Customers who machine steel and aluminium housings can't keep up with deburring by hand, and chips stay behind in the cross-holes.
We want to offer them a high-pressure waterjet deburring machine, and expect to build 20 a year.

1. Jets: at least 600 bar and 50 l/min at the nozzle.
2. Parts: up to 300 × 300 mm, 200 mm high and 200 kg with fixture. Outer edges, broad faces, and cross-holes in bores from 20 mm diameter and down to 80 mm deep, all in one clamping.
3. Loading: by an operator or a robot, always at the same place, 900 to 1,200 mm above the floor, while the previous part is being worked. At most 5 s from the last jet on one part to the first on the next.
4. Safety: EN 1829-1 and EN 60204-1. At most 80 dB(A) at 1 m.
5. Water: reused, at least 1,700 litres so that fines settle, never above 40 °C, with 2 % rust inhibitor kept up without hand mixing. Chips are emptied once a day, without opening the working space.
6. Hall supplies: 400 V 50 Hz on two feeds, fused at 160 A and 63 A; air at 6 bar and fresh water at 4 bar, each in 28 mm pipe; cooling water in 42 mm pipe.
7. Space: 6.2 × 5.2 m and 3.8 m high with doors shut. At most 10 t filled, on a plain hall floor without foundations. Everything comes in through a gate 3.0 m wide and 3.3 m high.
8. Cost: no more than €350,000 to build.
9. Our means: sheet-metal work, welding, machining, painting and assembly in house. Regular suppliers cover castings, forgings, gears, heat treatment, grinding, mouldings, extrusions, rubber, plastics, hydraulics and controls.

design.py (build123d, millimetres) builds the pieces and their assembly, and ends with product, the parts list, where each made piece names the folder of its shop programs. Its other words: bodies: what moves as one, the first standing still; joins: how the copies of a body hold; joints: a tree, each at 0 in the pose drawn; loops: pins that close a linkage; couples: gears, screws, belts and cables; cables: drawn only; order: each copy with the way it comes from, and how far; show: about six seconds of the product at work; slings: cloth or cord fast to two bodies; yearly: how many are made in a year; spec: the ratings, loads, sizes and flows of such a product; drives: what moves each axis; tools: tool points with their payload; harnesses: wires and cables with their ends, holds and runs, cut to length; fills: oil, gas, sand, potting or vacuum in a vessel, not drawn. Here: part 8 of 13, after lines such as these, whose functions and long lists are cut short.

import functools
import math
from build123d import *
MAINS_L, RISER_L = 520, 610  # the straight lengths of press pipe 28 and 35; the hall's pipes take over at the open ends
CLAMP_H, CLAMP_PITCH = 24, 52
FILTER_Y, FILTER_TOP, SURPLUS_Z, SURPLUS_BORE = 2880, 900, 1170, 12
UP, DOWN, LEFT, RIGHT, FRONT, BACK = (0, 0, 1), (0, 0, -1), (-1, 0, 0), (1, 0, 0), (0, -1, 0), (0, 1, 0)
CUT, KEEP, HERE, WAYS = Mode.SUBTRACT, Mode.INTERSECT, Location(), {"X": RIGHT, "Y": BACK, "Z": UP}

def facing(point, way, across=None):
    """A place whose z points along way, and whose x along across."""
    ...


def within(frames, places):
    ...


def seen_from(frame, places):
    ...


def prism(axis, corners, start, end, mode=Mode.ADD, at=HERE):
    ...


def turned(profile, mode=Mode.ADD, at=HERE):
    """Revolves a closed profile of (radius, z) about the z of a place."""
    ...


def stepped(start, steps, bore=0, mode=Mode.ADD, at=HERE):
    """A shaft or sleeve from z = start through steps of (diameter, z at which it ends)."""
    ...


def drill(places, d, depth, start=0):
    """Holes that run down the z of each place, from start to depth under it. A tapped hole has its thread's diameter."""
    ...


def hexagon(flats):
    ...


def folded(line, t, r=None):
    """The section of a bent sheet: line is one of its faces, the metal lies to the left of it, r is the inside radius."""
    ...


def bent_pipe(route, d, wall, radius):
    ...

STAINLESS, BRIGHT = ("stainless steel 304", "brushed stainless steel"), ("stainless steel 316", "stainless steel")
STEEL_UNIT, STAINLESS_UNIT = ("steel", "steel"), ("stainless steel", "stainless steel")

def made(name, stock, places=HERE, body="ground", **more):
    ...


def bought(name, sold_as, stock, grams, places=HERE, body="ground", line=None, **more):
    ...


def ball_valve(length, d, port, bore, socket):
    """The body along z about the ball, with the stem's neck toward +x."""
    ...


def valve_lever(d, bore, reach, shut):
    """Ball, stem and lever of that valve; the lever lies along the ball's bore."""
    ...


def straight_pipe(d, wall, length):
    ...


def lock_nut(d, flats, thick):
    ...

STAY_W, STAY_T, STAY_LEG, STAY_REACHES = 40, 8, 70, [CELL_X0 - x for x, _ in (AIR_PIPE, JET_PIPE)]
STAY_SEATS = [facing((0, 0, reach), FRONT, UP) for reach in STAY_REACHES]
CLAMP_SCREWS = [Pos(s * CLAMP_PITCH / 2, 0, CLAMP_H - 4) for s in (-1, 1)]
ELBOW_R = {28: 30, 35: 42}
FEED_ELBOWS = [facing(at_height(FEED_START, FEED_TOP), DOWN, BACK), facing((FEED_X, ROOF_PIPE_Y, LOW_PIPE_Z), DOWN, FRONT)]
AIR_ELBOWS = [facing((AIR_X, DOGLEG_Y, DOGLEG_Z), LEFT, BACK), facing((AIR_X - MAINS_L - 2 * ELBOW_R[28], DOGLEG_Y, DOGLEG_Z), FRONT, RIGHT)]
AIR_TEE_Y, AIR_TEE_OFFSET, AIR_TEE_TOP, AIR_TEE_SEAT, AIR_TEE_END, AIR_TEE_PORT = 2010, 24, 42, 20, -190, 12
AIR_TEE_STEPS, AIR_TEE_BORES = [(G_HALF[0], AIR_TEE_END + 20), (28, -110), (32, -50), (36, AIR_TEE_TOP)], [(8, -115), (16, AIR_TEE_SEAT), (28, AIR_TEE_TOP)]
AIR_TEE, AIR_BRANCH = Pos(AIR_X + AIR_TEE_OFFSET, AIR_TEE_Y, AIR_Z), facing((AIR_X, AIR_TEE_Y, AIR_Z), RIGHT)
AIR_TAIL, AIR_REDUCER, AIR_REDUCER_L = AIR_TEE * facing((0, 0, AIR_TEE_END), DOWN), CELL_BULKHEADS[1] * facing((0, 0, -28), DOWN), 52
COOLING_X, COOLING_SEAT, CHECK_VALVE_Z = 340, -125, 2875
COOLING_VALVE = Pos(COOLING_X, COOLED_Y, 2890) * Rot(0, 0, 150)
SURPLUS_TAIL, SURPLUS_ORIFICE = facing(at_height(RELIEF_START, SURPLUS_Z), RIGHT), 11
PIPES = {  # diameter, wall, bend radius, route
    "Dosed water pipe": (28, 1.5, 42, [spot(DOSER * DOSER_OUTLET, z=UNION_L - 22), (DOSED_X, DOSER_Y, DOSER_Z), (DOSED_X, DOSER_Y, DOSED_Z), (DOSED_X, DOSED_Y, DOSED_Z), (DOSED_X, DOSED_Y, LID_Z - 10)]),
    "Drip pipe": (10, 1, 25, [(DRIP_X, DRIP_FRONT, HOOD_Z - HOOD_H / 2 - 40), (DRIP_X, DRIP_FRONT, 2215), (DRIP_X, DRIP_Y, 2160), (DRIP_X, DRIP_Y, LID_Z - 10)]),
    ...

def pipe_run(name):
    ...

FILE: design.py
def make_bypass_pipe():
    return pipe_run("Bypass pipe")


def make_return_pipe():
    return pipe_run("Return pipe")


def make_relief_pipe():
    with BuildPart() as part:
        add(pipe_run("Relief pipe"))
        drill([SURPLUS_TAIL], SURPLUS_ORIFICE, 0, -12)
    return part.part


def make_riser_pipe():
    return straight_pipe(35, 1.5, RISER_L)


def press_socket(d, depth, at=HERE):
    """From the pipe's end along z: the sleeve that the jaws press, and the bead that holds its O-ring."""
    r = d / 2
    turned([(r - 1.5, -3), (r + 2, -3), (r + 2, depth - 11), (r + 6, depth - 11, 3), (r + 6, depth - 2, 3), (r + 2, depth - 2), (r + 2, depth), (r, depth), (r, 0), (r - 1.5, 0)], at=at)


def press_elbow(d, depth):
    reach = ELBOW_R[d]
    with BuildPart() as part:
        bent_pipe([(reach - 2, 0, 0), (0, 0, 0), (0, 0, reach - 2)], d + 2, 2.5, reach - 4)
        for socket in (facing((reach, 0, 0), RIGHT), Pos(0, 0, reach)):
            press_socket(d, depth, socket)
    return part.part


def make_air_elbow():
    return press_elbow(28, 23)


def make_feed_elbow():
    return press_elbow(35, 26)


def make_relief_tee():
    branch = facing((0, 0, 0), RIGHT)
    with BuildPart() as part:
        stepped(-45, [(45, -36), (40, 36), (45, 45)])
        stepped(0, [(27, 36), (32, 44)], at=branch)
        stepped(-45, [(35, -20), (32, 20), (35, 45)], mode=CUT)
        stepped(0, [(19, 22), (22, 44)], mode=CUT, at=branch)
    return part.part


def make_air_main():
    with BuildPart() as part:
        add(pipe_run("Air main"))
        drill([AIR_BRANCH], AIR_TEE_PORT, 0, -15)
    return part.part


def air_tee_blank():
    """A socket for the drop above, and a G1/2 spigot for the hose's union nut below."""
    with BuildPart() as part:
        stepped(AIR_TEE_END, AIR_TEE_STEPS)
        stepped(AIR_TEE_END, AIR_TEE_BORES, mode=CUT)
    return part.part


def make_air_tee():
    with BuildPart() as part:
        add(air_tee_blank())
        drill([facing((-AIR_TEE_OFFSET, 20, 0), BACK)], 28, 40)  # saddle on the main
        drill(seen_from(AIR_TEE, [AIR_BRANCH]), AIR_TEE_PORT, 0, -AIR_TEE_OFFSET)
    return part.part


def make_air_reducer():
    """Its standpipe is swaged into the bulkhead fitting; the collet in its other end grips the hose."""
    with BuildPart() as part:
        stepped(0, [(22, 34), (20, AIR_REDUCER_L - 4), (15, AIR_REDUCER_L - 2), (19, AIR_REDUCER_L)])
        prism("Z", hexagon(24), 24, 34)
        stepped(0, [(12, 20), (8, AIR_REDUCER_L)], mode=CUT)
    return part.part


def make_cooling_valve():
    with BuildPart() as part:
        ball_valve(100, 60, 28, 28, 22)
        stepped(COOLING_SEAT, [(42, -92), (50, -84), (46, -50)], 28)
        prism("Z", hexagon(55), -74, -54)  # union nut
        stepped(-74, [(28, -54)], mode=CUT)
        stepped(50, [(46, 70)], 28)
        for socket in (facing((0, 0, COOLING_SEAT), DOWN), Pos(0, 0, 70)):
            press_socket(42, 32, socket)
    return part.part


def make_cooling_valve_lever():
    with BuildPart() as part:
        valve_lever(60, 28, 140, False)
    return part.part


def make_hose_tail():
    with BuildPart() as part:
        stepped(0, [(18, 40), (24, 70)], SURPLUS_BORE)
        drill([facing((0, 20, 0), BACK)], 22, 40)
    return part.part


def make_air_pipe():
    return pipe_run("Air pipe")


def make_jet_pipe():
    return pipe_run("Jet pipe")


def make_cell_jet_pipe():
    return pipe_run("Cell jet pipe")


def make_shelf_drain_pipe():
    return pipe_run("Shelf drain pipe")


def make_cooling_coupling():
    with BuildPart() as part:
        press_socket(42, 32, facing((0, 0, 0), DOWN))
        turned([(19.5, 3), (23, 3), (26, 10), (26, 66), (23, 72), (28, 72, 3), (28, 82, 3), (21, 82), (21, 240), (19.5, 240)])
    return part.part


def make_bulkhead_fitting():
    with BuildPart() as part:
        stepped(-48, [(36, 0), (32, 30)])
        prism("Z", hexagon(41), 0, 10)
        prism("Z", hexagon(36), 14, 30)
        stepped(-48, [(22, -28), (12, 10), (22, 30)], mode=CUT)
    return part.part


def make_pipe_stay():
    """A folded bracket that is welded on before the paint; the pipe clamps are bolted to it."""
    with BuildPart() as part:
        prism("X", folded([(CLAMP_H, STAY_REACHES[1] + 40), (CLAMP_H, 0), (CLAMP_H + STAY_LEG, 0)], STAY_T, 1.5 * STAY_T), -STAY_W / 2, STAY_W / 2)
        drill(within(STAY_SEATS, CLAMP_SCREWS), 6, 2 * CLAMP_H + STAY_T)  # DIN 3015
    return part.part


def make_bulkhead_nut():
    return lock_nut(36, 46, 8)


for name in PIPES:
    made(name, BRIGHT)
bought("Cooling coupling", "press coupling 42 with non-return insert and plain end, stainless", STAINLESS_UNIT, 560, Pos(*PIPES["Cooling outlet pipe"][3][-1]))
COOLING_BALL_VALVE = "ball valve DN32 with union, press ends 42"
bought("Cooling valve", COOLING_BALL_VALVE, STAINLESS_UNIT, 1500, COOLING_VALVE)
bought("Cooling valve lever", COOLING_BALL_VALVE, STAINLESS_UNIT, 260, COOLING_VALVE * Rot(180, 0, 0), "cooling lever")
bought("Feed elbow", "press elbow 35, 90 degrees, stainless", STAINLESS_UNIT, 160, FEED_ELBOWS)
bought("Air elbow", "press elbow 28, 90 degrees, stainless", STAINLESS_UNIT, 110, AIR_ELBOWS)
made("Air tee", BRIGHT, AIR_TEE)
